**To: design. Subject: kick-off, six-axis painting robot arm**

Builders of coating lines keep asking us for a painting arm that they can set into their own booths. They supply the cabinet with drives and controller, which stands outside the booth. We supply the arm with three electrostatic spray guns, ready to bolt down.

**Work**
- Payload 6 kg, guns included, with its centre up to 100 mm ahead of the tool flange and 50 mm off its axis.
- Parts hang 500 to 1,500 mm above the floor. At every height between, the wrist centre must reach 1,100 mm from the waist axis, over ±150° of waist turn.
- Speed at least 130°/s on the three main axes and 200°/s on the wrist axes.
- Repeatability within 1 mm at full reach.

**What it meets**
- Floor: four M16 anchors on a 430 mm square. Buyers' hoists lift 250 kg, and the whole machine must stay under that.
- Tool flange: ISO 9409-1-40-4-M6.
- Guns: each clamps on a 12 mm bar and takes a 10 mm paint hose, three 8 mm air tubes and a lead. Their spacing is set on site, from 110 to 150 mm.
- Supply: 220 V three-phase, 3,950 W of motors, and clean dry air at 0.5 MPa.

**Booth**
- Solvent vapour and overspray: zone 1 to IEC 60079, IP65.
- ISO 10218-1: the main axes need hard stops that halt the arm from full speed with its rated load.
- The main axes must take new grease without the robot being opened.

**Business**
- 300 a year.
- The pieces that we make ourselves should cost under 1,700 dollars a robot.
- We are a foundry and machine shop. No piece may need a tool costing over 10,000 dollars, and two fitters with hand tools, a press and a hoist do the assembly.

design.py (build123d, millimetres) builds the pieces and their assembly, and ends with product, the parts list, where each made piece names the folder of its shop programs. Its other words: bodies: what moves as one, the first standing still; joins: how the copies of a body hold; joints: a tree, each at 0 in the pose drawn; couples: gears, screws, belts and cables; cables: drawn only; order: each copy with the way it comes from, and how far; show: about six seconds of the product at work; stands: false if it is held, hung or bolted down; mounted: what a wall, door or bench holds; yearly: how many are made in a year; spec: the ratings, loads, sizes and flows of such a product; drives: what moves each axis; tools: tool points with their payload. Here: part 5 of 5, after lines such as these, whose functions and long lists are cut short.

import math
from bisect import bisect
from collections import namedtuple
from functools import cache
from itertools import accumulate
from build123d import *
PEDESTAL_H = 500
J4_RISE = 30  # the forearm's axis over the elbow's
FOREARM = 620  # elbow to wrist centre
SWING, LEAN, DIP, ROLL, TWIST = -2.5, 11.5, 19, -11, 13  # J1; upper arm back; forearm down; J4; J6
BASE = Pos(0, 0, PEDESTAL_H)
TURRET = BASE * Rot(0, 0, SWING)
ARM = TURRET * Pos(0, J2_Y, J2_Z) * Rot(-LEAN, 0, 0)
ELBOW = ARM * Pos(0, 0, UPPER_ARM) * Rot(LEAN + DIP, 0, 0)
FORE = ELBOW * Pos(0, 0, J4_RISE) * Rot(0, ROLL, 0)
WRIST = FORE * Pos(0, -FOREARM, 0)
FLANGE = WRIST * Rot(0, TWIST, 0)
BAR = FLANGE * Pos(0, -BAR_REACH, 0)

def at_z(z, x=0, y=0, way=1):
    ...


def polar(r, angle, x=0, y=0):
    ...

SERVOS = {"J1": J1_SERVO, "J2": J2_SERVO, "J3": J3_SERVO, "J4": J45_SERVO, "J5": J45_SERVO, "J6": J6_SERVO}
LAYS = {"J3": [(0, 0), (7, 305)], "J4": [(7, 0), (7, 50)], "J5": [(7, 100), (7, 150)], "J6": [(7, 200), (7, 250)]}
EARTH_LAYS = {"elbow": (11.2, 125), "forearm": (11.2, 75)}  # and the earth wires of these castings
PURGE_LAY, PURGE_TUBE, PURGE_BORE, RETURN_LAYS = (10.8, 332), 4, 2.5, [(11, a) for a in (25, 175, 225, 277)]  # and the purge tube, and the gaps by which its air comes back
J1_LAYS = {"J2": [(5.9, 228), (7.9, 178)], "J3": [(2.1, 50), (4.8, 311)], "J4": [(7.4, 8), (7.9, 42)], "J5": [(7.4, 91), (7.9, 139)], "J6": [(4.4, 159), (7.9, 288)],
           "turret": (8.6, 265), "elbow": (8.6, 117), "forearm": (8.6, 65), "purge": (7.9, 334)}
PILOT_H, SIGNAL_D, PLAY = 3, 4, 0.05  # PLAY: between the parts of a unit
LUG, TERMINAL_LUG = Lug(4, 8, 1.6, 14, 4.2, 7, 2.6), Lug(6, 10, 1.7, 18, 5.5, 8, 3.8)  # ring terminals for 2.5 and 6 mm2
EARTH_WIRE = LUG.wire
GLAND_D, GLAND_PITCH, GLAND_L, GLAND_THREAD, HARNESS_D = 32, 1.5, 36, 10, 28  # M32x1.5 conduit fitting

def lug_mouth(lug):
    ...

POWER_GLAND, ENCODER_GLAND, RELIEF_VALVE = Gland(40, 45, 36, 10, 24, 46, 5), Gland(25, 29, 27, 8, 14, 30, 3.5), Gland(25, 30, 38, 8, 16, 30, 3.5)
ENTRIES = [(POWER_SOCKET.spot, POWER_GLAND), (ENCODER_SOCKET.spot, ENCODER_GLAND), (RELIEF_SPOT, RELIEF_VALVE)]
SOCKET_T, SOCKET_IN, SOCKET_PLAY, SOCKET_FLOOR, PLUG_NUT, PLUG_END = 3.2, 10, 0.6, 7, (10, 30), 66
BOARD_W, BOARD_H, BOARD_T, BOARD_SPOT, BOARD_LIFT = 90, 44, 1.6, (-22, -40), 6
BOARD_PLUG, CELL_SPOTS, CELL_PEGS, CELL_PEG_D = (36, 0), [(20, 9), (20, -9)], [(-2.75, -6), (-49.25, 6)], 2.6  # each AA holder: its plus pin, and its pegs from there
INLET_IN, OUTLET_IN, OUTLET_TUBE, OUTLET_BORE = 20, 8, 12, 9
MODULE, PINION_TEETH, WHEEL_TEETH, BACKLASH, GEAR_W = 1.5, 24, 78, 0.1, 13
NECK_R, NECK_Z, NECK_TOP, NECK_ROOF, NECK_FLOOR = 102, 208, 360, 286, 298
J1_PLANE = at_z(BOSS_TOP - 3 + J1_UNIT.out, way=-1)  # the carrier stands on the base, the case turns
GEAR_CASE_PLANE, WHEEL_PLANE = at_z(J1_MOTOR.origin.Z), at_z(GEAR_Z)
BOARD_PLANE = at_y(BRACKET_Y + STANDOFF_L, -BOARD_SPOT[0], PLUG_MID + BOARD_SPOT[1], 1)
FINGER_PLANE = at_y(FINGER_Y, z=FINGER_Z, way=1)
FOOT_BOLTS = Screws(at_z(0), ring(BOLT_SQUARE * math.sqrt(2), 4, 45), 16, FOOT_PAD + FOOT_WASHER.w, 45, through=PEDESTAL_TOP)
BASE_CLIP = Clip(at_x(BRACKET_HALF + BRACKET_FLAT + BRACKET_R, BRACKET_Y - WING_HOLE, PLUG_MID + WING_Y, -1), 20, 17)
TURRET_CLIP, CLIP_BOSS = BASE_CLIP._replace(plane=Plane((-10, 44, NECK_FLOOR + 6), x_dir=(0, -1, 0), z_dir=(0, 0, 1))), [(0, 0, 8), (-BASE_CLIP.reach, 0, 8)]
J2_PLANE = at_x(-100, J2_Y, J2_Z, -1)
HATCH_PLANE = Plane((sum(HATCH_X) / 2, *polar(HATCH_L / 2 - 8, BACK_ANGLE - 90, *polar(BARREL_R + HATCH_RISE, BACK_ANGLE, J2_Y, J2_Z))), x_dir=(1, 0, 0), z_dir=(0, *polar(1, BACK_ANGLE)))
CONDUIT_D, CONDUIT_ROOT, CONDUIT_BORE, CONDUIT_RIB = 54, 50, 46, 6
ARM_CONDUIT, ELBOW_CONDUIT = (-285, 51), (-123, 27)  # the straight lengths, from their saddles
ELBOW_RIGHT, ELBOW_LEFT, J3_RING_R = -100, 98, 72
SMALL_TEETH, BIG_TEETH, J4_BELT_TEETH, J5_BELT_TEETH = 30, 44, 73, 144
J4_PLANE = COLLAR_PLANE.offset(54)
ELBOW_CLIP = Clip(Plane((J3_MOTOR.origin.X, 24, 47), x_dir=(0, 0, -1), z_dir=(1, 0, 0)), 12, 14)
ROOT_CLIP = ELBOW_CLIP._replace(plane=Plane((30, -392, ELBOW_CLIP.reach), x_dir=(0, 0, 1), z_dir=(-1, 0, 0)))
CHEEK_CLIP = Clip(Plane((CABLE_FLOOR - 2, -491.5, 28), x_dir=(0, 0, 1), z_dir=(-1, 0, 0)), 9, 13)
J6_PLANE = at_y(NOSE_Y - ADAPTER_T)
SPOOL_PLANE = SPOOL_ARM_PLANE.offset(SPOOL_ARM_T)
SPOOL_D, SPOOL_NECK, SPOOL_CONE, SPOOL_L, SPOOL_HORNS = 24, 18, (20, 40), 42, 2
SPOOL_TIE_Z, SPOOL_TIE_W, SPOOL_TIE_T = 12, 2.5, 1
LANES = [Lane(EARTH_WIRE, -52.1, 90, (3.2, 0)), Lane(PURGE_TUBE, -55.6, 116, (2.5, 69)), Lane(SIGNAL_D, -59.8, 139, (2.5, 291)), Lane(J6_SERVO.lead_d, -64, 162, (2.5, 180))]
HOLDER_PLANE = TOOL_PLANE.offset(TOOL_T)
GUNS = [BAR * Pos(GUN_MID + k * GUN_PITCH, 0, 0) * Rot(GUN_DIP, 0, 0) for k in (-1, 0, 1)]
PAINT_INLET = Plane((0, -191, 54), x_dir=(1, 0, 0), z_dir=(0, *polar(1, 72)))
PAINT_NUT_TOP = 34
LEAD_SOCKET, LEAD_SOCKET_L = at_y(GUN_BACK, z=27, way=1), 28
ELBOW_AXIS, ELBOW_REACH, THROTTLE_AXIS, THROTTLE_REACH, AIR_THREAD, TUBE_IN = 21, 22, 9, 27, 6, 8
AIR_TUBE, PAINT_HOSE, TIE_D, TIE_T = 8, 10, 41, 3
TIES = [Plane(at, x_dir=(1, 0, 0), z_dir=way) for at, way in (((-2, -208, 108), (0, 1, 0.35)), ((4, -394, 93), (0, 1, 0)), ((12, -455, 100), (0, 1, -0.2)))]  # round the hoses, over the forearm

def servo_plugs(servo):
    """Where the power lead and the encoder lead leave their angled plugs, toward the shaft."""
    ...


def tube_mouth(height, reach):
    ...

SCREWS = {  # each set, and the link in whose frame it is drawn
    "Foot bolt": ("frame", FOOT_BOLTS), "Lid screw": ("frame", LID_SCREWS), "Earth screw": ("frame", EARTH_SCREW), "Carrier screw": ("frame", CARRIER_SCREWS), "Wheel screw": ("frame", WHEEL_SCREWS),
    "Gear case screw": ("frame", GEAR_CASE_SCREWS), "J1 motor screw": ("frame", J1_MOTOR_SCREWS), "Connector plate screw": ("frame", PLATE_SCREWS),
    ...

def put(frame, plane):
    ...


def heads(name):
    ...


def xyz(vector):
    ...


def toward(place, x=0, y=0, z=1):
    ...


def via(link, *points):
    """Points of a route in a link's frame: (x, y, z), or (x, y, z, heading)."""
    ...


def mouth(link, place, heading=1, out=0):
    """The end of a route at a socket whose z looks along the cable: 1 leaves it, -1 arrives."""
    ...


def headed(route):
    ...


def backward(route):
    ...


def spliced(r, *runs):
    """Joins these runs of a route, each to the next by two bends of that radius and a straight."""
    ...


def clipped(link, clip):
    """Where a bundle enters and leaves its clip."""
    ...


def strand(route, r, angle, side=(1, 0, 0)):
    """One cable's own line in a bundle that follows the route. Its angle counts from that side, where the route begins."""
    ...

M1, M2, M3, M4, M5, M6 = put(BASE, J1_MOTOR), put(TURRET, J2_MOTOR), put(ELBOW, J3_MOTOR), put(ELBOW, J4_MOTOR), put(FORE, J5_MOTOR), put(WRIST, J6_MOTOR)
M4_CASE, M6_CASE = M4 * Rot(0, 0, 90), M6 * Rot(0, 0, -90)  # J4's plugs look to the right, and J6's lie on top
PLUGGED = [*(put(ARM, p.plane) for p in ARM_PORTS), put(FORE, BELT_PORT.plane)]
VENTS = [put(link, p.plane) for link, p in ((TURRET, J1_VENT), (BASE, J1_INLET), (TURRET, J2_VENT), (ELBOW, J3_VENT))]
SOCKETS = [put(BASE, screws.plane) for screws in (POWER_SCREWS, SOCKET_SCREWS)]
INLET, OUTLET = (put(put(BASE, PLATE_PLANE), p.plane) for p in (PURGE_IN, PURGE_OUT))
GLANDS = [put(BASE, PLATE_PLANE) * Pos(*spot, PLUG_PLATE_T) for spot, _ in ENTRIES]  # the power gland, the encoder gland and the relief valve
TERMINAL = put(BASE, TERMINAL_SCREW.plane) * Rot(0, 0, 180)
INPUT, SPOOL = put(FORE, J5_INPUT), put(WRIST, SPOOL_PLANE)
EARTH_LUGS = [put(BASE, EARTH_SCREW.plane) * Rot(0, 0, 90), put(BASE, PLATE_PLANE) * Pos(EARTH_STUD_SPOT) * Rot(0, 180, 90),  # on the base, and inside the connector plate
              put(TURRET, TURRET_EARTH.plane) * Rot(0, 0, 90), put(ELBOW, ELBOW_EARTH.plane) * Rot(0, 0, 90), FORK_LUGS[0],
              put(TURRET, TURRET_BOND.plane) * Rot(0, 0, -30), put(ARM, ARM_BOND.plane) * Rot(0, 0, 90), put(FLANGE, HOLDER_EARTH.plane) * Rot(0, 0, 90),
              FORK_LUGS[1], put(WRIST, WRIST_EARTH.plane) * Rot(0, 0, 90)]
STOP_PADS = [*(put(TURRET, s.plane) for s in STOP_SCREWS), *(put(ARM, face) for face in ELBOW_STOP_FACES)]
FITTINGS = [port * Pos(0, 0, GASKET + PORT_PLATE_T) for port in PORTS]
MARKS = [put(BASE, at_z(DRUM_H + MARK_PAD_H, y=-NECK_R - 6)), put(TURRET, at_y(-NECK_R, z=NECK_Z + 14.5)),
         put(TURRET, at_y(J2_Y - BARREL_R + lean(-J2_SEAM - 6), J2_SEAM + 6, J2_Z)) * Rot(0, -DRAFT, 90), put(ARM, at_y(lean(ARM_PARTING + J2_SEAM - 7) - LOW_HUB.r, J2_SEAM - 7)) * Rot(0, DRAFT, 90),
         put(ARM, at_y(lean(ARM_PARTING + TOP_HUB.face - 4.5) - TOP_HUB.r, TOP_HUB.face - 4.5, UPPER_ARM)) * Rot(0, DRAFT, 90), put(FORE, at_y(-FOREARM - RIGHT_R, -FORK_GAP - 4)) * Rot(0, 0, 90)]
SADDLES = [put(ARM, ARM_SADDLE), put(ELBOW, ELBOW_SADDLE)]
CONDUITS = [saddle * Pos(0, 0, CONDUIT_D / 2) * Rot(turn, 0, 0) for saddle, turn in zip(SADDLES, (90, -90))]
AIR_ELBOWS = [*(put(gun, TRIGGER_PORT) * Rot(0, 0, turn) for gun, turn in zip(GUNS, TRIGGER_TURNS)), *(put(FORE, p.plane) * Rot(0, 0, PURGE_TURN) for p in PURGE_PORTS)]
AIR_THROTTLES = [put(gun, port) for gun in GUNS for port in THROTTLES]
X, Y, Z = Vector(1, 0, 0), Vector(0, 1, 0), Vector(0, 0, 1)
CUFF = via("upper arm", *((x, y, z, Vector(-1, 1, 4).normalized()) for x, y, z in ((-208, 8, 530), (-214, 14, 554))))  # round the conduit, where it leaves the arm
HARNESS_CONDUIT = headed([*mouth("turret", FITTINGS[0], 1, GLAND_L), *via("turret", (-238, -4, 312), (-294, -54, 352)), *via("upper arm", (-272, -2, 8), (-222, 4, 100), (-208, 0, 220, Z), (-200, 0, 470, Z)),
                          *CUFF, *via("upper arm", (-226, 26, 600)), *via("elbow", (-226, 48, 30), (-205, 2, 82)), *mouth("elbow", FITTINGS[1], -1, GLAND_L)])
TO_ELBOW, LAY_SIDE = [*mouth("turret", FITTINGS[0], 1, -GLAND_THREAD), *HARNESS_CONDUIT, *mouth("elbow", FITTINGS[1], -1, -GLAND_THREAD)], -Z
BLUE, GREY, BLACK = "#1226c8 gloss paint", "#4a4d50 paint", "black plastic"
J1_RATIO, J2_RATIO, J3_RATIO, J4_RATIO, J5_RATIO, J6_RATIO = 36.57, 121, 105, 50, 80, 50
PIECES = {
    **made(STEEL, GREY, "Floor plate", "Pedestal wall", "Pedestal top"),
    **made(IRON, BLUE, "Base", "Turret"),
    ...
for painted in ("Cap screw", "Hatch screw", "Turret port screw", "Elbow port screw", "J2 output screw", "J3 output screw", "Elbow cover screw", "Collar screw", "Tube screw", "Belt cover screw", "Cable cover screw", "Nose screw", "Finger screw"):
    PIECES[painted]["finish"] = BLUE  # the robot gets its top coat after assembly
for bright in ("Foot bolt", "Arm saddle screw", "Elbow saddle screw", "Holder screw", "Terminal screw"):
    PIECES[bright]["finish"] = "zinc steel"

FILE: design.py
# ================================================================ what moves as one
def copies(*names):
    """A name stands for its only copy, or for all the screws of its set; (name, numbers) for those copies."""
    out = []
    for name in names:
        name, numbers = name if isinstance(name, tuple) else (name, range(1, len(SCREWS[name][1].spots) + 1) if name in SCREWS else [1])
        out += [f"{name}-{k}" for k in numbers]
    return out


def nth(name, *numbers):
    return name, numbers


def motor(name, k=1, parts=("stator", "brake", "encoder")):
    return [nth(f"{name} {part}", k) for part in parts]


SPINNING = {"J1 rotor": ["J1 rotor", "Pinion key", "J1 pinion", "Set screw"], "J1 input": ["J1 reducer input", "J1 bearing inner ring", "J1 wheel", "Wheel screw"],
            "J2 rotor": ["J2 rotor", "Input key", "J2 reducer input", "J2 end screw"], "J3 rotor": ["J3 rotor", nth("Input key", 2), "J3 reducer input", "J3 end screw"],
            "J4 rotor": ["Forearm rotor", "Pulley key", "Small pulley", "J4 end screw"], "J4 input": ["J4 reducer input", "Big pulley", "Big pulley screw"],
            "J5 rotor": [nth("Forearm rotor", 2), nth("Pulley key", 2), "J5 motor pulley", "J5 end screw"],
            "J5 input": ["J5 shaft", "J5 reducer input", "J5 wave key", "J5 shaft bearing inner ring", "J5 tail bearing inner ring", "J5 input key", "J5 input pulley", "J5 input screw"],
            "J6 rotor": ["J6 rotor", "J6 key", "J6 reducer input", "J6 end screw"]}
GUN_PARTS = ["Gun body", "Gun barrel", "Gun needle", "Gun air cap", "Gun knob", "Gun socket"]
CARRIED = {"frame": ["Base"],
           "turret": ["Turret", "J1 reducer case", "J1 seal", "Cable guide", *motor("J2"), "J2 reducer case", "Shoulder gasket", "Shoulder cap", nth("Stop pad", 1, 2), "Hatch", "Hatch gasket",
                      "Port gasket", "Port plate", "Conduit fitting", "Gland insert", nth("Zero mark", 2, 3), nth("Harness clip", 2),
                      "Guide ring", "J2 case ring", nth("Vent plug", 1, 3), nth("Earth lug", 3, 6), nth("Earth washer", 3, 6), nth("Big motor ring", 2), "Stop finger", "Guide bush"],
           "upper arm": ["Upper arm", "J2 reducer output", "J3 reducer output", nth("Output ring", 1, 2), nth("Plug ring", 1, 2), nth("Grease plug", 1, 2),
                         nth("Stop pad", 3, 4), "Saddle", "Arm conduit", nth("Zero mark", 4, 5), nth("Earth lug", 7), nth("Earth washer", 7)],
           "elbow": ["Elbow housing", "J3 reducer case", *motor("J3"), "Elbow gasket", "Elbow cover", "J4 motor plate", *motor("Forearm"), "J4 belt", "Collar", "J4 reducer case", "J4 seal",
                     nth("Port gasket", 2), nth("Port plate", 2), nth("Conduit fitting", 2), nth("Gland insert", 2), nth("Saddle", 2), "Elbow conduit",
                     "J3 motor ring", "J3 case ring", nth("Vent plug", 4), nth("Access plug", 1, 2), nth("Collar dowel", 1, 2), nth("Earth lug", 4), nth("Earth washer", 4), "Sight plug", "Forearm clip"],
           "forearm": ["Forearm", "J4 reducer output", "J4 hub", "Cable liner", "J5 motor plate", *motor("Forearm", 2), "J5 belt", "J5 reducer case", "Trunnion", "J5 bearing inner ring",
                       "Belt gasket", "Belt cover", "Cable gasket", "Cable cover", nth("Plug ring", 3), nth("Grease plug", 3), nth("Air elbow", 4, 5), "J4 seal track", "Tube dowel", nth("Earth lug", 5, 9), nth("Earth washer", 5, 9),
                       "J5 bearing cap", "J5 shaft bearing outer ring", "J5 shaft bearing balls", nth("Forearm clip", 2), "Cheek clip", nth("Zero mark", 6)],
           "wrist": ["Wrist housing", "J5 reducer output", "J5 bearing outer ring", "J5 bearing balls", "J5 seal", "J6 adapter", "J6 motor ring", *motor("J6"), "J6 reducer case", "Nose ring", "J6 seal",
                     "J5 tail bearing outer ring", "J5 tail bearing balls", "Spool arm", "Spool", "Spool tie", nth("Earth lug", 10), nth("Earth washer", 10)],
           "flange": ["Tool flange", "J6 reducer output", "Tool dowel", "Bar holder", "Crossbar", nth("Bar nut", *range(1, 9)), *(nth(name, 1, 2, 3) for name in (*GUN_PARTS, "Air elbow")),
                      nth("Air throttle", *range(1, 7)), nth("Earth lug", 8), nth("Earth washer", 8)]}
BODIES = {**{link: copies(*names, *(name for name, (on, _) in SCREWS.items() if on == link and not any(name in group for group in SPINNING.values()))) for link, names in CARRIED.items()},
          **{body: copies(*names) for body, names in SPINNING.items()}}


def hinge(name, on, moves, place, axis=(0, 0, 1), limits=None, drawn=0):
    return {"name": name, "type": "hinge", "on": on, "moves": moves, "at": xyz(place.position), "axis": toward(place, *axis), **({"range": [end - drawn for end in limits]} if limits else {})}


def spins(body, on, place):
    return hinge(body, on, body, place)


# The controller sets each range, and keeps the guns off the arm and the pedestal. Stops stand 2 degrees beyond both ends of J1, J2 and J3. Should the controller fail,
#   they halt the arm from full speed with its rated load; J1's finger is then renewed. The forward ends of J2 and J3 follow from their pads;
JOINTS = [hinge("J1", "frame", "turret", put(TURRET, at_z(J1_PLANE.origin.Z)), limits=(-170, 170), drawn=SWING),
          hinge("J2", "turret", "upper arm", ARM * Pos(J2_PLANE.origin.X, 0, 0), (1, 0, 0), (-95, 120), -LEAN),
          hinge("J3", "upper arm", "elbow", ELBOW * Pos(ELBOW_RIGHT, 0, 0), (1, 0, 0), (-100, 71), LEAN + DIP),
          hinge("J4", "elbow", "forearm", FORE * Pos(0, J4_PLANE.origin.Y, 0), (0, 1, 0), (-170, 170), ROLL),
          hinge("J5", "forearm", "wrist", WRIST, (1, 0, 0), (-120, 120)),
          hinge("J6", "wrist", "flange", FLANGE * Pos(J6_PLANE.origin), (0, 1, 0), (-360, 360), TWIST),
          spins("J1 rotor", "frame", M1), spins("J1 input", "frame", put(BASE, at_z(J1_PLANE.origin.Z))), spins("J2 rotor", "turret", M2), spins("J3 rotor", "elbow", M3),
          spins("J4 rotor", "elbow", M4), spins("J4 input", "elbow", put(ELBOW, J4_PLANE)), spins("J5 rotor", "forearm", M5), spins("J5 input", "forearm", INPUT), spins("J6 rotor", "wrist", M6)]


def geared(body, axis, ratio, output="output"):
    return {"follows": body, "drive": axis, "ratio": ratio, "between": copies(f"{axis} reducer input", f"{axis} reducer {output}"), "unit": True}


J1_TURNS = J1_RATIO - 1  # with the carrier held, the case turns against the input, which makes one turn less
COUPLES = [geared("J1 input", "J1", -J1_TURNS, "case"), {"follows": "J1 rotor", "drive": "J1 input", "ratio": -WHEEL_TEETH / PINION_TEETH, "between": copies("J1 pinion", "J1 wheel")},
           geared("J2 rotor", "J2", -J2_RATIO), geared("J3 rotor", "J3", J3_RATIO),
           geared("J4 input", "J4", J4_RATIO), {"follows": "J4 rotor", "drive": "J4 input", "between": copies("Small pulley", "Big pulley"), "belt": "J4 belt-1"},
           geared("J5 input", "J5", -J5_RATIO), {"follows": "J5 rotor", "drive": "J5 input", "between": copies("J5 motor pulley", "J5 input pulley"), "belt": "J5 belt-1"},
           geared("J6 rotor", "J6", J6_RATIO)]


def drive(axis, name, k, ratio, rated, peak):
    return {"joint": axis, "by": copies(*motor(name, k, ("stator", "rotor"))), "rated": rated, "peak": peak, "speed": round(3000 * 6 / ratio), "brake": True}


# Ratings are the reducer's, or what the motor gives through it at 80% if that is less. Arm and 6 kg ask 332, 108, 11, 11 and 3 N m of J2 to J6,
# and the controller holds the tool under 10 m/s2: the bearings of J1 and J4 then carry 720 and 160 N m of the 980 and 187 that they allow, and J5 gives 25 N m.
# The brakes hold their motors' rated torque, 1.5 times the worst load or more.
DRIVES = [drive("J1", "J1", 1, J1_TURNS * WHEEL_TEETH / PINION_TEETH, 265, 660), drive("J2", "J2", 1, J2_RATIO, 412, 1029), drive("J3", "J3", 1, J3_RATIO, 200, 560),
          drive("J4", "Forearm", 1, J4_RATIO * BIG_TEETH / SMALL_TEETH, 25, 56), drive("J5", "Forearm", 2, J5_RATIO, 22, 43), drive("J6", "J6", 1, J6_RATIO, 5.4, 18)]
# The dowels (m6 in H7), the inner rings on J1's sleeve and J5's shaft (on k5), the standoffs and the stud (clinched) are drawn at the size of their holes
JOINS = [*([f"Pedestal wall-{k}", other, "weld"] for k in range(1, 5) for other in ("Floor plate-1", "Pedestal top-1", f"Pedestal wall-{k % 4 + 1}")),
         *([f"Foot dowel-{k}", "Pedestal top-1", "press"] for k in (1, 2)), *([f"Standoff-{k}", "Socket bracket-1", "press"] for k in range(1, 5)),
         *([*copies(*pair), "press"] for pair in (("J1 seal", "Turret"), ("Guide seal", "Gear case"), ("J4 seal", "Collar"), ("J6 seal", "Nose ring"), ("Earth stud", "Connector plate"),
                                                  ("Tool dowel", "Tool flange"), ("J5 bearing outer ring", "Wrist housing"), ("J5 seal", "Wrist housing"), ("J1 bearing inner ring", "J1 reducer input"),
                                                  ("J1 seal track", "Base"), ("J4 seal track", "J4 hub"), ("Tube dowel", "J4 hub"), ("Guide bush", "Cable guide"),
                                                  ("J5 shaft bearing outer ring", "J5 bearing cap"), ("J5 shaft bearing inner ring", "J5 shaft"), ("J5 tail bearing inner ring", "J5 shaft"))),
         *([f"{pin}-{k}", f"{piece}-1", "press"] for pin, piece in (("Gear case dowel", "Gear case"), ("Collar dowel", "Elbow housing")) for k in (1, 2)),
         *([f"Gland insert-{k}", f"Conduit fitting-{k}", "press"] for k in (1, 2)), ["Spool tie-1", "Spool-1", "tie"],
         *([f"Zero mark-{k}", f"{link}-1", "glue"] for k, link in enumerate(("Base", "Turret", "Turret", "Upper arm", "Upper arm", "Forearm"), 1))]


# ================================================================ order of assembly
def step(way, travel, *names):
    return {"put": [copy for name in names for copy in ([name] if name[0] == "@" else copies(name))], "from": way, "travel": travel}

def fasten(name, travel=400):
    return step(toward(heads(name)[0]), travel, name)


def fasten_from_side(name, travel):
    """Screws with something over their heads: each comes in from outside its bolt circle."""
    screws = SCREWS[name][1]
    return [{"put": [copy], "path": [toward(head, z=screws.length + 2), toward(head, *(Vector(spot).normalized() * travel))]} for copy, head, spot in zip(copies(name), heads(name), screws.spots)]


def port(k, name):
    return [*(step(RIGHT, 100, nth(piece, k)) for piece in ("Port gasket", "Port plate", "Conduit fitting", "Gland insert")), fasten(name)]


def plug(k, travel):
    return [step(toward(PLUGGED[k - 1]), travel, nth(piece, k)) for piece in ("Plug ring", "Grease plug")]


def vent(k):
    return step(toward(VENTS[k - 1]), 40, nth("Vent plug", k))


def bearing(axis):
    return [f"{axis} bearing {part}" for part in ("inner ring", "balls", "outer ring")]


def earth(k, travel):
    return [step(toward(EARTH_LUGS[k - 1]), travel, nth(piece, k)) for piece in ("Earth lug", "Earth washer")]


def group(name, *steps):
    return {"group": name, "steps": list(steps)}


def first(*names):
    return {"put": copies(*names)}


def keyed_motor(name, k, key, place):
    return [first(*motor(name, k, ("stator", "brake", "encoder", "rotor"))), step(toward(place, 1, 0, 0), 80, key)]


def reducer(axis, output="output"):
    return [f"{axis} reducer {part}" for part in ("case", output, "input")]


ABOVE, BELOW, REAR, FRONT = [0, 0, 1], [0, 0, -1], [0, 1, 0], [0, -1, 0]
LEFT, RIGHT = toward(TURRET, 1, 0, 0), toward(TURRET, -1, 0, 0)
AHEAD, BEHIND = toward(ELBOW, 0, -1, 0), toward(ELBOW, 0, 1, 0)
FORK_L, FORK_R, BAR_LEFT, BAR_RIGHT = toward(FORE, 1, 0, 0), toward(FORE, -1, 0, 0), toward(BAR, 1, 0, 0), toward(BAR, -1, 0, 0)
# Each motor stands slid toward its reducer while the belt goes on, and is then drawn back to tension it. J4's belt and motor go in from the elbow's open side, after the collar:
#   the pulley enters the slack loop, the jack screw tensions it, and the span is seen and plucked through the sight plug's hole. Collar and forearm stay on to change it.
# The J6 motor and the wrist's earth wire are connected before the motor enters the wrist. Their leads are then drawn out through the trunnion, tied to the spool and coiled in the open cheek.
ORDER = [
    first("Floor plate"), *(step(ABOVE, 500, nth("Pedestal wall", k)) for k in range(1, 5)), step(ABOVE, 50, "Pedestal top"), step(ABOVE, 50, nth("Foot dowel", 1, 2)),
    group("guide", first("Cable guide"), step(ABOVE, 20, "Guide ring"), step(ABOVE, 160, "Guide bush")),
    group("turret", first("Turret"), step(BELOW, 200, "@guide"), fasten("Guide screw"), step(BELOW, 200, *reducer("J1", "carrier")), fasten("J1 case screw"), step(BELOW, 100, "J1 seal"),
          step(BELOW, 40, *bearing("J1")), vent(1), step(toward(put(TURRET, FINGER_PLANE)), 40, "Stop finger"), fasten("Finger screw")),
    group("gear case", first("Gear case"), step(ABOVE, 40, "Guide seal"), step(ABOVE, 20, nth("Gear case dowel", 1, 2)), step(BELOW, 20, "Big motor ring")),
    group("J1 motor", *keyed_motor("J1", 1, "Pinion key", M1), step(ABOVE, 40, "J1 pinion"), step(FRONT, 80, "Set screw")),
    group("socket bracket", first("Socket bracket"), step(FRONT, 20, nth("Standoff", 1, 2, 3, 4)), step(REAR, 40, "Power connector", "Encoder connector"), fasten("Power connector screw"), fasten("Connector screw"),
          step(REAR, 40, "Battery board"), fasten("Board screw"), step(toward(heads("Base clip screw")[0]), 40, "Harness clip"), fasten("Base clip screw")),
    group("connector plate", first("Connector plate"), step(REAR, 20, "Earth stud"), *earth(2, 20), step(FRONT, 20, "Earth nut"), step(REAR, 40, "Purge inlet", "Purge outlet"),
          step(REAR, 40, "Power gland", "Encoder gland", "Relief valve"), step(FRONT, 20, "Power gland nut", nth("Gland nut", 1, 2))),
    group("foot", first("Base"), step(ABOVE, 40, "J1 seal track"), vent(2), step(ABOVE, 100, "@turret"), fasten("Carrier screw"), step(BELOW, 200, "J1 wheel"), fasten("Wheel screw"), step(BELOW, 200, "@gear case"), fasten("Gear case screw"),
          step(BELOW, 200, "@J1 motor"), fasten("J1 motor screw"), *earth(1, 200), fasten("Earth screw"), step(BELOW, 200, "@socket bracket"), fasten("Bracket screw"),
          step(BELOW, 20, "Lid gasket"), step(BELOW, 20, "Base lid"), fasten("Lid screw")),
    step(ABOVE, 50, "@foot"), *({"put": [f"Foot washer-{k}"], "path": [[0, 0, 5], [x, y, 0]]} for k, (x, y) in enumerate(FOOT_BOLTS.spots, 1)), *fasten_from_side("Foot bolt", 200),
    step(REAR, 20, "Terminal lug"), step(REAR, 20, "Terminal washer"), fasten("Terminal screw"),
    step(REAR, 100, "Power plug", "Encoder plug"), step(REAR, 20, "Connector gasket"), step(REAR, 50, "@connector plate"), fasten("Connector plate screw"),
    group("J2 reducer", first(*reducer("J2")), step(LEFT, 40, "J2 case ring")), step(RIGHT, 200, "@J2 reducer"), fasten("J2 case screw"), vent(3), step(LEFT, 200, nth("Big motor ring", 2)),
    group("J2 motor", *keyed_motor("J2", 1, "Input key", M2)), step(LEFT, 300, "@J2 motor"), fasten("J2 motor screw"), fasten("J2 end screw"),
    *(move for k, name in ((1, "Front stop screw"), (2, "Rear stop screw")) for move in (step(toward(STOP_PADS[k - 1]), 200, nth("Stop pad", k)), fasten(name, 200))),
    *port(1, "Turret port screw"), {"put": ["Harness clip-2"], "path": [[0, 0, 50], toward(TURRET, 200, 0, 0)]}, fasten("Turret clip screw"), *earth(3, 300), fasten("Turret earth screw"),
    *earth(6, 40), fasten("Turret bond screw"),
    group("upper arm", first("Upper arm"), step(LEFT, 100, nth("Output ring", 1, 2))),
    step(RIGHT, 200, "@upper arm"), fasten("J2 output screw"), *earth(7, 150), fasten("Arm bond screw"),
    *(move for k, name in ((3, "Elbow stop screw"), (4, "Elbow back stop screw")) for move in (step(toward(STOP_PADS[k - 1]), 200, nth("Stop pad", k)), fasten(name))),
    group("J4 motor", *keyed_motor("Forearm", 1, "Pulley key", M4), step(AHEAD, 40, "J4 motor plate"), fasten("J4 motor screw"), step(AHEAD, 40, "Small pulley"), fasten("J4 end screw")),
    group("J4 hub", first("J4 hub"), step(BEHIND, 30, "J4 seal track"), step(AHEAD, 20, "Tube dowel")),
    group("collar", first("Collar"), step(AHEAD, 80, *reducer("J4")), fasten("J4 case screw"), step(BEHIND, 50, "Big pulley"), fasten("Big pulley screw"), step(AHEAD, 30, "J4 seal"),
          step(AHEAD, 30, "@J4 hub"), fasten("J4 output screw"), step(AHEAD, 100, "Cable liner"), fasten("Liner screw")),
    group("J3 reducer", first(*reducer("J3")), step(LEFT, 40, "J3 case ring")),
    group("J3 motor", *keyed_motor("J3", 1, nth("Input key", 2), M3)),
    group("elbow", first("Elbow housing"), step(AHEAD, 20, nth("Collar dowel", 1, 2)), step(AHEAD, 40, "@collar"), fasten("Collar screw"), step(LEFT, 200, "Forearm clip"), fasten("Elbow clip screw"),
          {"put": ["J4 belt-1"], "path": [toward(ELBOW, 0, 32, 0), toward(ELBOW, 160, 0, 0)]},
          {"put": ["@J4 motor"], "path": [toward(ELBOW, *move) for move in ((0, 25.5, 0), (44, 0, -5.5), (18, 0, 0), (0, -3.5, 0), (120, 0, 0))]},
          fasten("J4 plate screw"), fasten("Jack screw", 50), step(BEHIND, 20, nth("Access plug", 1, 2)), step(RIGHT, 30, "Sight plug"),
          step(RIGHT, 80, "@J3 reducer"), fasten("J3 case screw"), vent(4), *earth(4, 200), fasten("Elbow earth screw"),
          step(LEFT, 200, "J3 motor ring"), step(LEFT, 240, "@J3 motor"), fasten("J3 motor screw"), fasten("J3 end screw"), *port(2, "Elbow port screw")),
    step(LEFT, 400, "@elbow"), fasten("J3 output screw"), *plug(1, 150), *plug(2, 150),
    group("wrist", first("Wrist housing"), step(FORK_R, 20, *bearing("J5")), step(FORK_R, 20, "J5 seal"), *earth(10, 150), fasten("Wrist earth screw")),
    group("J5 cap", first("J5 bearing cap"), step(FORK_R, 20, *bearing("J5 shaft"))),
    group("J5 reducer", first("J5 shaft"), step(FORK_L, 40, "@J5 cap"), step(toward(INPUT, 1, 0, 0), 20, "J5 wave key", "J5 input key"), step(FORK_R, 60, *reducer("J5")),
          step(FORK_R, 20, *bearing("J5 tail")), step(FORK_L, 40, "J5 input pulley"), fasten("J5 input screw")),
    group("J5 motor", *keyed_motor("Forearm", 2, nth("Pulley key", 2), M5)),
    group("J6 adapter", first("J6 adapter"), step(BEHIND, 20, "J6 motor ring")),
    group("J6 motor", *keyed_motor("J6", 1, "J6 key", M6), step(AHEAD, 40, "@J6 adapter"), fasten("J6 motor screw"), step(FORK_R, 20, "Spool arm"), fasten("Spool arm screw"),
          step(AHEAD, 40, *reducer("J6")), fasten("J6 end screw")),
    group("nose ring", first("Nose ring"), step(AHEAD, 20, "J6 seal")),
    group("tool flange", first("Tool flange"), step(AHEAD, 20, "Tool dowel")),
    group("forearm", first("Forearm"), step(FORK_R, 120, nth("Forearm clip", 2)), fasten("Root clip screw"), step(FORK_R, 40, "Cheek clip"), fasten("Cheek clip screw"),
          step(AHEAD, 150, "@wrist"), step(FORK_L, 60, "@J5 reducer"), fasten("J5 case screw"), fasten("J5 output screw"), step(FORK_R, 50, "Trunnion"), fasten("Trunnion screw"),
          step(FORK_L, 50, "J5 motor plate"), fasten("J5 plate screw"), step(FORK_R, 160, "@J5 motor"), fasten("J5 motor screw"), step(FORK_L, 40, "J5 belt"), step(FORK_L, 40, "J5 motor pulley"), fasten("J5 end screw"),
          *earth(5, 40), *earth(9, 40), fasten("Forearm earth screw"), step(AHEAD, 130, "@J6 motor"), step(AHEAD, 30, "@nose ring"), fasten("Nose screw"), step(AHEAD, 20, "@tool flange"), fasten("J6 output screw"),
          step(FORK_R, 60, "Spool"), fasten("Spool screw"), {"put": ["Spool tie-1"], "in_place": "tied"}, *plug(3, 40), step(toward(FORE), 40, nth("Air elbow", 4, 5))),
    step(AHEAD, 40, "@forearm"), *fasten_from_side("Tube screw", 100),
    *(move for way, gasket_, cover, screws in ((toward(put(TURRET, HATCH_PLANE)), "Hatch gasket", "Hatch", "Hatch screw"), (LEFT, "Shoulder gasket", "Shoulder cap", "Cap screw"), (LEFT, "Elbow gasket", "Elbow cover", "Elbow cover screw"),
                                               (FORK_L, "Belt gasket", "Belt cover", "Belt cover screw"), (FORK_R, "Cable gasket", "Cable cover", "Cable cover screw"))
      for move in (step(way, 150, gasket_), step(way, 150, cover), fasten(screws))),
    *(step(toward(mark), 30, nth("Zero mark", k)) for k, mark in enumerate(MARKS, 1)),
    step(AHEAD, 20, "Bar holder"), fasten("Holder screw"), *earth(8, 80), fasten("Holder earth screw"),
    step(BAR_LEFT, 600, "Crossbar"), step(BAR_RIGHT, 300, "Bar nut"), step(BAR_LEFT, 300, nth("Bar nut", 2)),
    *(group(f"gun {k}", first(*(nth(part, k) for part in GUN_PARTS)), step(toward(GUNS[k - 1]), 40, nth("Air elbow", k)), step(BAR_RIGHT, 40, nth("Air throttle", 2 * k - 1)),
            step(BAR_LEFT, 40, nth("Air throttle", 2 * k))) for k in (1, 2, 3)),
    *(step(way, 300, name) for way, k, inner, outer in ((BAR_RIGHT, 1, 4, 3), (BAR_LEFT, 2, 5, 6), (BAR_LEFT, 3, 7, 8)) for name in (nth("Bar nut", inner), f"@gun {k}", nth("Bar nut", outer))),
    *(move for k, name in ((1, "Arm"), (2, "Elbow")) for move in (step(toward(SADDLES[k - 1]), 80, f"{name} conduit"), step(toward(SADDLES[k - 1]), 80, nth("Saddle", k)), fasten(f"{name} saddle screw")))]


# ================================================================ cables and hoses
def cable(d, finish, route):
    return {"d": d, "finish": finish, "through": [[link, xyz(p), xyz(way)] for link, p, way in headed(route)]}


BEND = 3.3  # inside the castings, no lead or tube is laid round less than so many of its diameters
# The harness twists between a clip on the socket bracket and one in the turret, over 610 mm: 280 degrees a metre at either end of J1
THROUGH_J1 = [*spliced(36, clipped("frame", BASE_CLIP), via("frame", (0, 0, 58, Z))), *via("frame", (0, 0, GEAR_CASE_PLANE.origin.Z - 10, Z)),
              *spliced(34, via("turret", (0, 0, NECK_FLOOR + 22, Z)), via("turret", (44, 0, 358, X)), clipped("turret", TURRET_CLIP))]
J1_SIDE = -Y
# The forearm's leads twist between a clip in the elbow and one in the fork's root, over 480 mm: 355 degrees a metre at either end of J4
TO_FORK = headed([*spliced(20, via("elbow", (-60, -4, 105, Y)), via("elbow", (-60, 52, 83, -Z)), clipped("elbow", ELBOW_CLIP), via("elbow", (-52, -32, 50, (0.55, -0.7, -0.45))), via("elbow", (-21, -49, J4_RISE, X)),
                           via("elbow", (0, -70, J4_RISE, -Y))),
                  *via("forearm", (0, -168, 0, -Y), (-14, -225, 20), (-18, -275, -16), (16, -325, -18)), *clipped("forearm", ROOT_CLIP)])
LINER_LAY, LINER_ANGLES, LINER_SIDE = 3.8, {"J5": (0, 72), "J6": (216, 144), "purge": 288}, -Z  # round the forearm's earth wire
PAST_J5_MOTOR = spliced(16, backward(clipped("forearm", CHEEK_CLIP)), via("forearm", (-56, -434, 15, Y)), via("forearm", (-30, -412, 15, X)))  # back from the cheek's clip
MOTORS = {"J1": ("frame", M1), "J2": ("turret", M2), "J3": ("elbow", M3), "J4": ("elbow", M4_CASE), "J5": ("forearm", M5), "J6": ("wrist", M6_CASE)}
BRANCHES = {"J1": [via("frame", (-10, 46, 140, -X), (-59.5, -30, 130, -Y)), via("frame", (-70, -40, 104, -Y), (-62, -82.5, 70, -Z))],
            "J2": [via("turret", (-42, 40, 382, (0.5, -0.5, 0.7))), via("turret", (-42, 56, 376, (0.5, -0.5, 0.7)))],
            "J3": [via("elbow", (-45, 0, 94, Y), (-40, 54, 50, -Z)), via("elbow", (-46, 0, 104, Y), (-48, 60, 50, -Z), (10, 44, -5.5, X))], "J4": [[], []], "J5": [[], []],
            "J6": [via("wrist", (-9, -7, 29, (1, 0.35, 0))), via("wrist", (-12, 4, 32.5, (0.7, 0.7, 0)))]}
COIL_R, COIL_BULGE, COIL_GAP = 29, 20, 6


def traced(link, curve, steps):
    """The points of a curve that runs from 0 to 1."""
    return via(link, *((*curve(k / steps), Vector(curve(k / steps + 1e-4)) - curve(k / steps - 1e-4)) for k in range(steps + 1)))


def coil(lane):
    """From the cheek's clip, 1 3/4 turns inward onto the spool, and along its neck under the tie. The outer turn is oval: as J5 unwinds the coil by 120 degrees, it grows 20 toward the clip.
    The other way the coil is tight only after 270 degrees."""
    outer, inner, neck, tied = COIL_R - COIL_GAP, SPOOL_D / 2 + 3.5, (SPOOL_NECK + lane.d) / 2, SPOOL_PLANE.origin.X - SPOOL_TIE_Z

    def onto_neck(t):
        cos, sin = polar(1, 90 * t)
        return tied - SPOOL_TIE_W + (lane.x - tied + SPOOL_TIE_W) * cos, *polar(neck + (inner - neck) * cos ** 2, lane.angle * sin)

    return [*via("forearm", (lane.x, 60 - FOREARM, COIL_R, -Y)), *traced("forearm", lambda t: (lane.x, *polar(COIL_R, 90 + 180 * t, -FOREARM)), 6),
            *traced("forearm", lambda t: (lane.x, *polar(COIL_R - COIL_GAP / 2, 270 + 180 * t, COIL_BULGE - FOREARM, -COIL_GAP / 2)), 6),
            *traced("wrist", lambda t: (lane.x, *polar(inner + (outer - inner) * math.cos(math.pi * t / 2) ** 2, 90 + 270 * t)), 9), *traced("wrist", onto_neck, 6)[1:],
            *via("wrist", (tied + 0.3, *polar(neck, lane.angle), X))]


def through_j1(name, k=None):
    return strand(THROUGH_J1, *(J1_LAYS[name] if k is None else J1_LAYS[name][k]), J1_SIDE)


def from_socket(socket, name, k=None):
    """From the back of the power connector (0) or the encoder connector (1) to the far side of the turret's clip."""
    r, angle = J1_LAYS[name] if k is None else J1_LAYS[name][k]
    return backward(strand(FEEDS[socket], r, -angle, J1_SIDE))[:-1] + through_j1(name, k)


def to_wrist(lane):
    r, angle = lane.lay
    return [backward(strand(PAST_J5_MOTOR, r, -angle)), coil(lane)]


def laid(d, finish, *runs):
    return cable(d, finish, spliced(BEND * d, *runs))


def singly(points):
    return [[point] for point in points]


def pole(k, r, angle, heading=1):
    """A place on the back of the power connector (0) or the encoder connector (1)."""
    return mouth("frame", SOCKETS[k] * Pos(*polar(r, angle), -SOCKET_IN) * Rot(180, 0, 0), heading)


FEEDS = [spliced(32, backward(THROUGH_J1[:1]), pole(0, 0, 0, -1)), spliced(32, backward(THROUGH_J1[:1]), via("frame", (14, 38, 112, -X)), pole(1, 0, 0, -1))]  # back from the base's clip


def motor_lead(axis, k):
    """k = 0: the power and brake lead; k = 1: the encoder lead."""
    (link, place), servo = MOTORS[axis], SERVOS[axis]
    runs = [pole(k, 17, 45) if axis == "J1" else from_socket(k, axis, k)]
    runs += [strand(TO_ELBOW, *LAYS[axis][k], LAY_SIDE)] if axis in LAYS else []
    runs += [strand(TO_FORK, LINER_LAY, LINER_ANGLES[axis][k], LINER_SIDE)] if axis in LINER_ANGLES else []
    runs += to_wrist(LANES[3 - k]) if axis == "J6" else []
    return laid(SIGNAL_D if k else servo.lead_d, "#2f7d46 plastic" if k else "#e0701c plastic", *runs, *singly(BRANCHES[axis][k]), mouth(link, put(place, servo_plugs(servo)[k]), -1))


def into_lug(link, k, heading=-1):
    """The end of a wire in an earth lug."""
    return [point for out in (2, 1 - LUG.barrel)[::-heading] for point in mouth(link, put(EARTH_LUGS[k - 1], lug_mouth(LUG)), heading, out)]


PURGE_END = (-21, 24, 26)  # beside the J6 motor, where it blows toward the wrist's tail
PURGE_WAY = [mouth("frame", INLET, -1, TUBE_IN - INLET_IN) + via("frame", (-55, 70, 64, -Y)), via("frame", (-90, 30, 80, -Y)), via("frame", (0, 24, 92, X)), through_j1("purge"), strand(TO_ELBOW, *PURGE_LAY, LAY_SIDE),
             strand(TO_FORK, LINER_LAY, LINER_ANGLES["purge"], LINER_SIDE), *to_wrist(LANES[1]), via("wrist", (*PURGE_END, Y))]

# Where it bends, the corrugated conduit is drawn as a smooth hose
# Behind the pedestal it lies in an open loop on the floor, from which J1 draws what it needs: it is 2150 long, and either end of J1 asks 1900 at most
ON_FLOOR = CONDUIT_D / 2 - PEDESTAL_H
FLOOR_RUN = [*mouth("upper arm", CONDUITS[0], -1, ARM_CONDUIT[0]), *via("turret", (-226, 68, 340), (-164, 96, 194)), *via("frame", (-108, 212, 64), (-4, 266, -104), (34, 260, -362), (184, 266, -454)),
             *via("frame", (336, 394, ON_FLOOR), (304, 546, ON_FLOOR), (74, 644, ON_FLOOR), (-84, 743, ON_FLOOR, (-1, 0.6, 0)))]
OVER_ELBOW = [*mouth("elbow", CONDUITS[1], 1, ELBOW_CONDUIT[1]), *via("elbow", (-12, 72, 154), (-62, 135, 100)), *via("upper arm", (-150, 102, 737), (-244, 72, 605)), *mouth("upper arm", CONDUITS[0], -1, ARM_CONDUIT[1])]
# The hoses slide in the conduit and in their ties. With the guns fitted, the controller keeps J4 to J6 within the slack of their loops.
HOSE_WAY = headed([*via("forearm", *((*plane.origin, plane.z_dir) for plane in TIES[:0:-1]), (-8, -315, 86), (*TIES[0].origin, TIES[0].z_dir)), *mouth("elbow", CONDUITS[1], 1, ELBOW_CONDUIT[0]), *OVER_ELBOW, *FLOOR_RUN])


def hose(d, finish, start, over, lay):
    """From a gun, over these points of the crossbar's frame, into the bundle and down the conduit to the booth's supply."""
    arch = [("flange", (BAR * Pos(p)).position, None) for p in over]
    return cable(d, finish, start + arch + strand(HOSE_WAY, *lay))


def air_tube(place, height, reach, link="flange"):
    return mouth(link, put(place, tube_mouth(height, reach)), 1, -TUBE_IN) + mouth(link, put(place, tube_mouth(height, reach)), 1, 8)


def tie(plane):
    # A cable tie round the bundle is drawn as a closed cord
    place = put(FORE, plane)
    return cable(TIE_T, BLACK, [("forearm", (place * Pos(*polar((TIE_D + TIE_T) / 2, a))).position, Vector(toward(place, *polar(1, a + 90), 0))) for a in range(0, 361, 60)])


WHITE_HOSE, BLUE_TUBE = "#eeeeea plastic", "#0a52d8 plastic"
PAINT_ARCHES = [[(-94, -174, 84), (-58, -77, 157), (-15, 95, 172)], [(52, -172, 88), (8, -60, 152), (-8, 100, 164)], [(208, -174, 84), (189, -68, 154), (105, 118, 150)]]
TRIGGER_ARCHES = [[(-62, 40, 138), (-25, 150, 160)], [(48, 40, 132), (20, 150, 152)], [(150, 30, 128), (62, 150, 150)]]
THROTTLE_ARCHES = [[(-112, 28, 128), (-62, 135, 168)], [(-64, 22, 132), (-30, 130, 176)], [(28, 12, 128), (8, 120, 170)], [(78, 14, 128), (42, 125, 166)], [(176, 14, 122), (100, 130, 158)], [(226, 28, 126), (135, 145, 160)]]
LEAD_ARCHES = [[(-88, 110, 92), (-40, 185, 128)], [(70, 95, 74), (62, 185, 118)], [(205, 85, 5), (165, 150, 10), (112, 205, 85)]]

EARTH_WAYS = [[pole(0, 20, 130), via("frame", (90, 50, 160, (0.6, 0, 0.8))), into_lug("frame", 1)],
              [pole(0, 20, 340), *singly(via("frame", (-20, 52, 84, -X), (-80, 40, 70, -X), (-66, 84, 74, Y), (-44, 146, 80, Y))), into_lug("frame", 2)],
              [from_socket(0, "turret"), via("turret", (-52, 40, 310, -Y)), into_lug("turret", 3)],
              [from_socket(0, "elbow"), strand(TO_ELBOW, *EARTH_LAYS["elbow"], LAY_SIDE), via("elbow", (-67, -49, 66, -Z)), into_lug("elbow", 4)],
              [from_socket(0, "forearm"), strand(TO_ELBOW, *EARTH_LAYS["forearm"], LAY_SIDE), TO_FORK, *singly(via("forearm", (-30, -411, -14, -X), (-54, -430, -20, -Y))), into_lug("forearm", 5)],
              [into_lug("forearm", 9, 1), via("forearm", (-52.6, -476, 5, Z)), strand(clipped("forearm", CHEEK_CLIP), *LANES[0].lay), coil(LANES[0]), *singly(via("wrist", (-22.5, 12, 11, Y), (-22.5, 52, 12, Y))), into_lug("wrist", 10)]]
CELL_WAYS = [[mouth("frame", put(BASE, BOARD_PLANE) * Pos(*polar(1.25, pin, *BOARD_PLUG), BOARD_T)), via("frame", (-40, 96, z, -Y), (-40, 78, z, -Y)), pole(1, 16, angle, -1)] for pin, z, angle in ((90, 60, 270), (270, 57, 280))]
# The cabinet's cables and its outside earth wire, as far as the floor
SUPPLY_WAYS = [[mouth("frame", place, 1, PLUG_END) + mouth("frame", gland, 1, size.height), *singly(via("frame", (x, 400, -110, (0.2, 0.35, -1)), (x + 70, 540, size.cable / 2 - PEDESTAL_H, Y)))]
               for place, gland, (_, size), x in zip(SOCKETS, GLANDS, ENTRIES, (80, 40))]
TERMINAL_WAY = [*(point for out in (1 - TERMINAL_LUG.barrel, 16) for point in mouth("frame", put(TERMINAL, lug_mouth(TERMINAL_LUG)), 1, out)),
                *via("frame", (116, 204, 12, Y), (116, 330, -50), (140, 420, -250), (176, 540, TERMINAL_LUG.wire / 2 - PEDESTAL_H, Y))]
EARTH_GREEN, BOND_SLEEVE = "#9bb520 plastic", 3.6  # outside the castings, the upper arm's earth wire runs in a black sleeve
BOND_WAY = into_lug("turret", 6, 1) + via("turret", (-140, 58, 356)) + strand(HARNESS_CONDUIT[1:4], (HARNESS_D + BOND_SLEEVE) / 2, 60, Z) + via("upper arm", (-226, 24, 56), (-190, 44, 46)) + into_lug("upper arm", 7)

# Electrics. The cabinet is left out. It has the main breaker, and a fuse for each supply. Its two cables enter the base by Ex e glands and mate inside the purged room:
#   the plugs are reached only with the connector plate off, which drops the pressure and so the supply.
# 220 V three-phase from the six drives, through the power connector (13 A a pole): J1 6 A (18 A peak, 1 mm2) and J2 7.5 A (22 A peak, 1 mm2) on two poles a phase,
#   J3 4 A (12 A peak, 0.75 mm2), J4 and J5 1.6 A (4.8 A peak, 0.3 mm2), J6 1 A (3 A peak, 0.2 mm2). Each orange lead has U, V, W, earth and its brake's pair.
#   Each drive trips on overcurrent, on its motor's heating curve, and on the thermistor, which the encoder reads.
# 24 V, 3.5 A from the cabinet's six brake relays, through the same connector and leads. The two-channel stop chain drops the drives' contactor and these relays.
# Earth, by a 6 mm2 wire from the cabinet to the terminal outside the base, which stays on whatever is unplugged, and by a wire each from the power connector to the connector plate's stud
#   and the earth screws of base, turret, elbow and forearm. Two more bond the upper arm to the turret and the wrist to the forearm, and a black one the bar holder, with flange, bar and nuts,
#   to the guns' earth in the booth. The orange leads earth each motor.
# The power connector uses 47 of its 48 poles: 24 for phases, 12 for brakes, 11 for earths. The encoder connector is of another size, so the plugs can't be swapped.
# 5 V, 0.9 A and the serial data of the six encoders from their drives, through the encoder connector and the green leads.
# 3.6 V, 0.2 mA from the two cells on the battery board, through their diodes, a fuse and the encoder connector's bridged poles, to all six encoders: nearly three years without power.
# 12 V, 0.5 A and earth from the booth's high-voltage controller to each gun's cascade, through the black leads; the stop chain cuts it and the guns' trigger air.
# All leads are robot cable for a twist of 360 degrees a metre. They are gripped on both sides of each joint: by two clips at J1, the two glands at J2 and J3, two clips at J4, and a clip and the spool's tie at J5.
# The leads, the earth wire and the purge tube of the forearm part at plugs in the elbow, so that the forearm or the J4 belt comes off; each is drawn in one length
# Paint and air. The booth's pumps and valves are left out. Each gun has a white paint hose, and blue tubes at 0.5 MPa for its trigger piston and, through two throttles,
#   its atomising and fan air.
# Purge. Clean air enters on the connector plate, 85 l/min at 0.5 MPa, and a 4 mm tube takes it along the harness into the wrist. It comes back past every motor,
#   through trunnion, liner, the inserts' open holes, the harness conduit and the cable guide, and leaves the base by a 12 mm tube to the cabinet's back-pressure valve and flow switch.
#   The robot holds 26 l: 220 V and 24 V come on after 3 minutes of flow, nearly ten changes. The valve then keeps all its rooms 10 kPa above the booth.
#   Should that tube be shut, the relief valve on the connector plate passes the whole flow under 25 kPa: half of what the lip seals bear, and a third of what yields the lid.
#   The two grey tubes lead from the forearm to a pressure switch in each channel of the stop chain. These trip under 5 and over 15 kPa, and over it shut off the purge air too
CABLES = [*(motor_lead(axis, k) for axis in MOTORS for k in (0, 1)),
          *(laid(1.6, finish, *way) for finish, way in zip(("#c0281e plastic", BLACK), CELL_WAYS)), *(laid(EARTH_WIRE, EARTH_GREEN, *way) for way in EARTH_WAYS),
          *(laid(gland.cable, "black rubber", *way) for gland, way in zip((POWER_GLAND, ENCODER_GLAND), SUPPLY_WAYS)), cable(TERMINAL_LUG.wire, EARTH_GREEN, TERMINAL_WAY),
          cable(EARTH_WIRE, EARTH_GREEN, BOND_WAY), cable(BOND_SLEEVE, BLACK, BOND_WAY[1:-1]), hose(EARTH_WIRE, "black rubber", into_lug("flange", 8, 1), [(34, 48, 56), (52, 110, 88), (52, 185, 120)], (10.2, 149)),
          laid(PURGE_TUBE, "#cfd3d6 plastic", *PURGE_WAY), cable(HARNESS_D + 8, BLACK, CUFF),
          cable(HARNESS_D, "black rubber", HARNESS_CONDUIT), cable(CONDUIT_D - 2, "black rubber", FLOOR_RUN), cable(CONDUIT_D - 2, "black rubber", OVER_ELBOW),
          *(hose(PAINT_HOSE, WHITE_HOSE, mouth("flange", put(gun, PAINT_INLET), 1, PAINT_NUT_TOP - TUBE_IN), arch, (15.5, angle)) for gun, arch, angle in zip(GUNS, PAINT_ARCHES, (200, 297, 35))),
          *(hose(AIR_TUBE, BLUE_TUBE, air_tube(place, ELBOW_AXIS, ELBOW_REACH), arch, lay) for place, arch, lay in zip(AIR_ELBOWS, TRIGGER_ARCHES, ((15.5, 165), (4.8, 270), (15.5, 70)))),
          *(hose(AIR_TUBE, BLUE_TUBE, air_tube(place, THROTTLE_AXIS, THROTTLE_REACH), arch, lay)
            for place, arch, lay in zip(AIR_THROTTLES, THROTTLE_ARCHES, ((15.5, 133), (15.5, 234), (15.5, 264), (15.5, 331), (4.8, 30), (15.5, 1)))),
          *(hose(SIGNAL_D, "black rubber", mouth("flange", put(gun, LEAD_SOCKET), 1, LEAD_SOCKET_L), arch, (10, angle)) for gun, arch, angle in zip(GUNS, LEAD_ARCHES, (210, 330, 90))),
          *(cable(AIR_TUBE, "#cfd3d6 plastic", air_tube(place, ELBOW_AXIS, ELBOW_REACH, "forearm") + strand(HOSE_WAY, *lay)[2:]) for place, lay in zip(AIR_ELBOWS[3:], ((4.8, 150), (15.5, 102)))),
          *map(tie, TIES)]

product = {
    "name": "Six-axis painting robot with three electrostatic guns",
    "yearly": 300,
    "pieces": PIECES,
    "bodies": BODIES,
    "joins": JOINS,
    "joints": JOINTS,
    "couples": COUPLES,
    "drives": DRIVES,
    "tools": [{"on": "Tool flange-1", "at": xyz(put(FLANGE, HOLDER_PLANE).position), "payload_kg": 6}],
    "cables": CABLES,
    "order": ORDER,
    "show": [{"move": {"J1": -35, "J2": 25, "J3": -30, "J4": 25, "J5": 60, "J6": -20}, "seconds": 1.2},
             {"move": {"J1": 35, "J2": 25, "J3": -30, "J4": -10, "J5": 60, "J6": 25}, "seconds": 1.5},
             {"move": {"J1": 35, "J2": 40, "J3": -5, "J4": -10, "J5": -62, "J6": 0}, "seconds": 1},
             {"move": {"J1": -35, "J2": 40, "J3": -5, "J4": 30, "J5": -62, "J6": -25}, "seconds": 1.5},
             {"move": {"J1": 0, "J2": 0, "J3": 0, "J4": 0, "J5": 0, "J6": 0}, "seconds": 1}],
    "spec": {"grams": 215000,
             "volts": 220, "watts": 3950, "ip": 65,
             "flows": [{"of": "air", "bar": 0.1, "bore": 4, "in": xyz((WRIST * Pos(PURGE_END)).position), "out": xyz((FITTINGS[1] * Pos(0, 0, 8)).position)},  # the harness conduit joins the two
                       {"of": "air", "bar": 0.1, "bore": 4, "in": xyz((FITTINGS[0] * Pos(0, 0, 8)).position), "out": xyz(OUTLET.position)}]},
    "stands": False,
    "mounted": ["Floor plate-1"]}  # by four M16 anchors, which belong to the floor
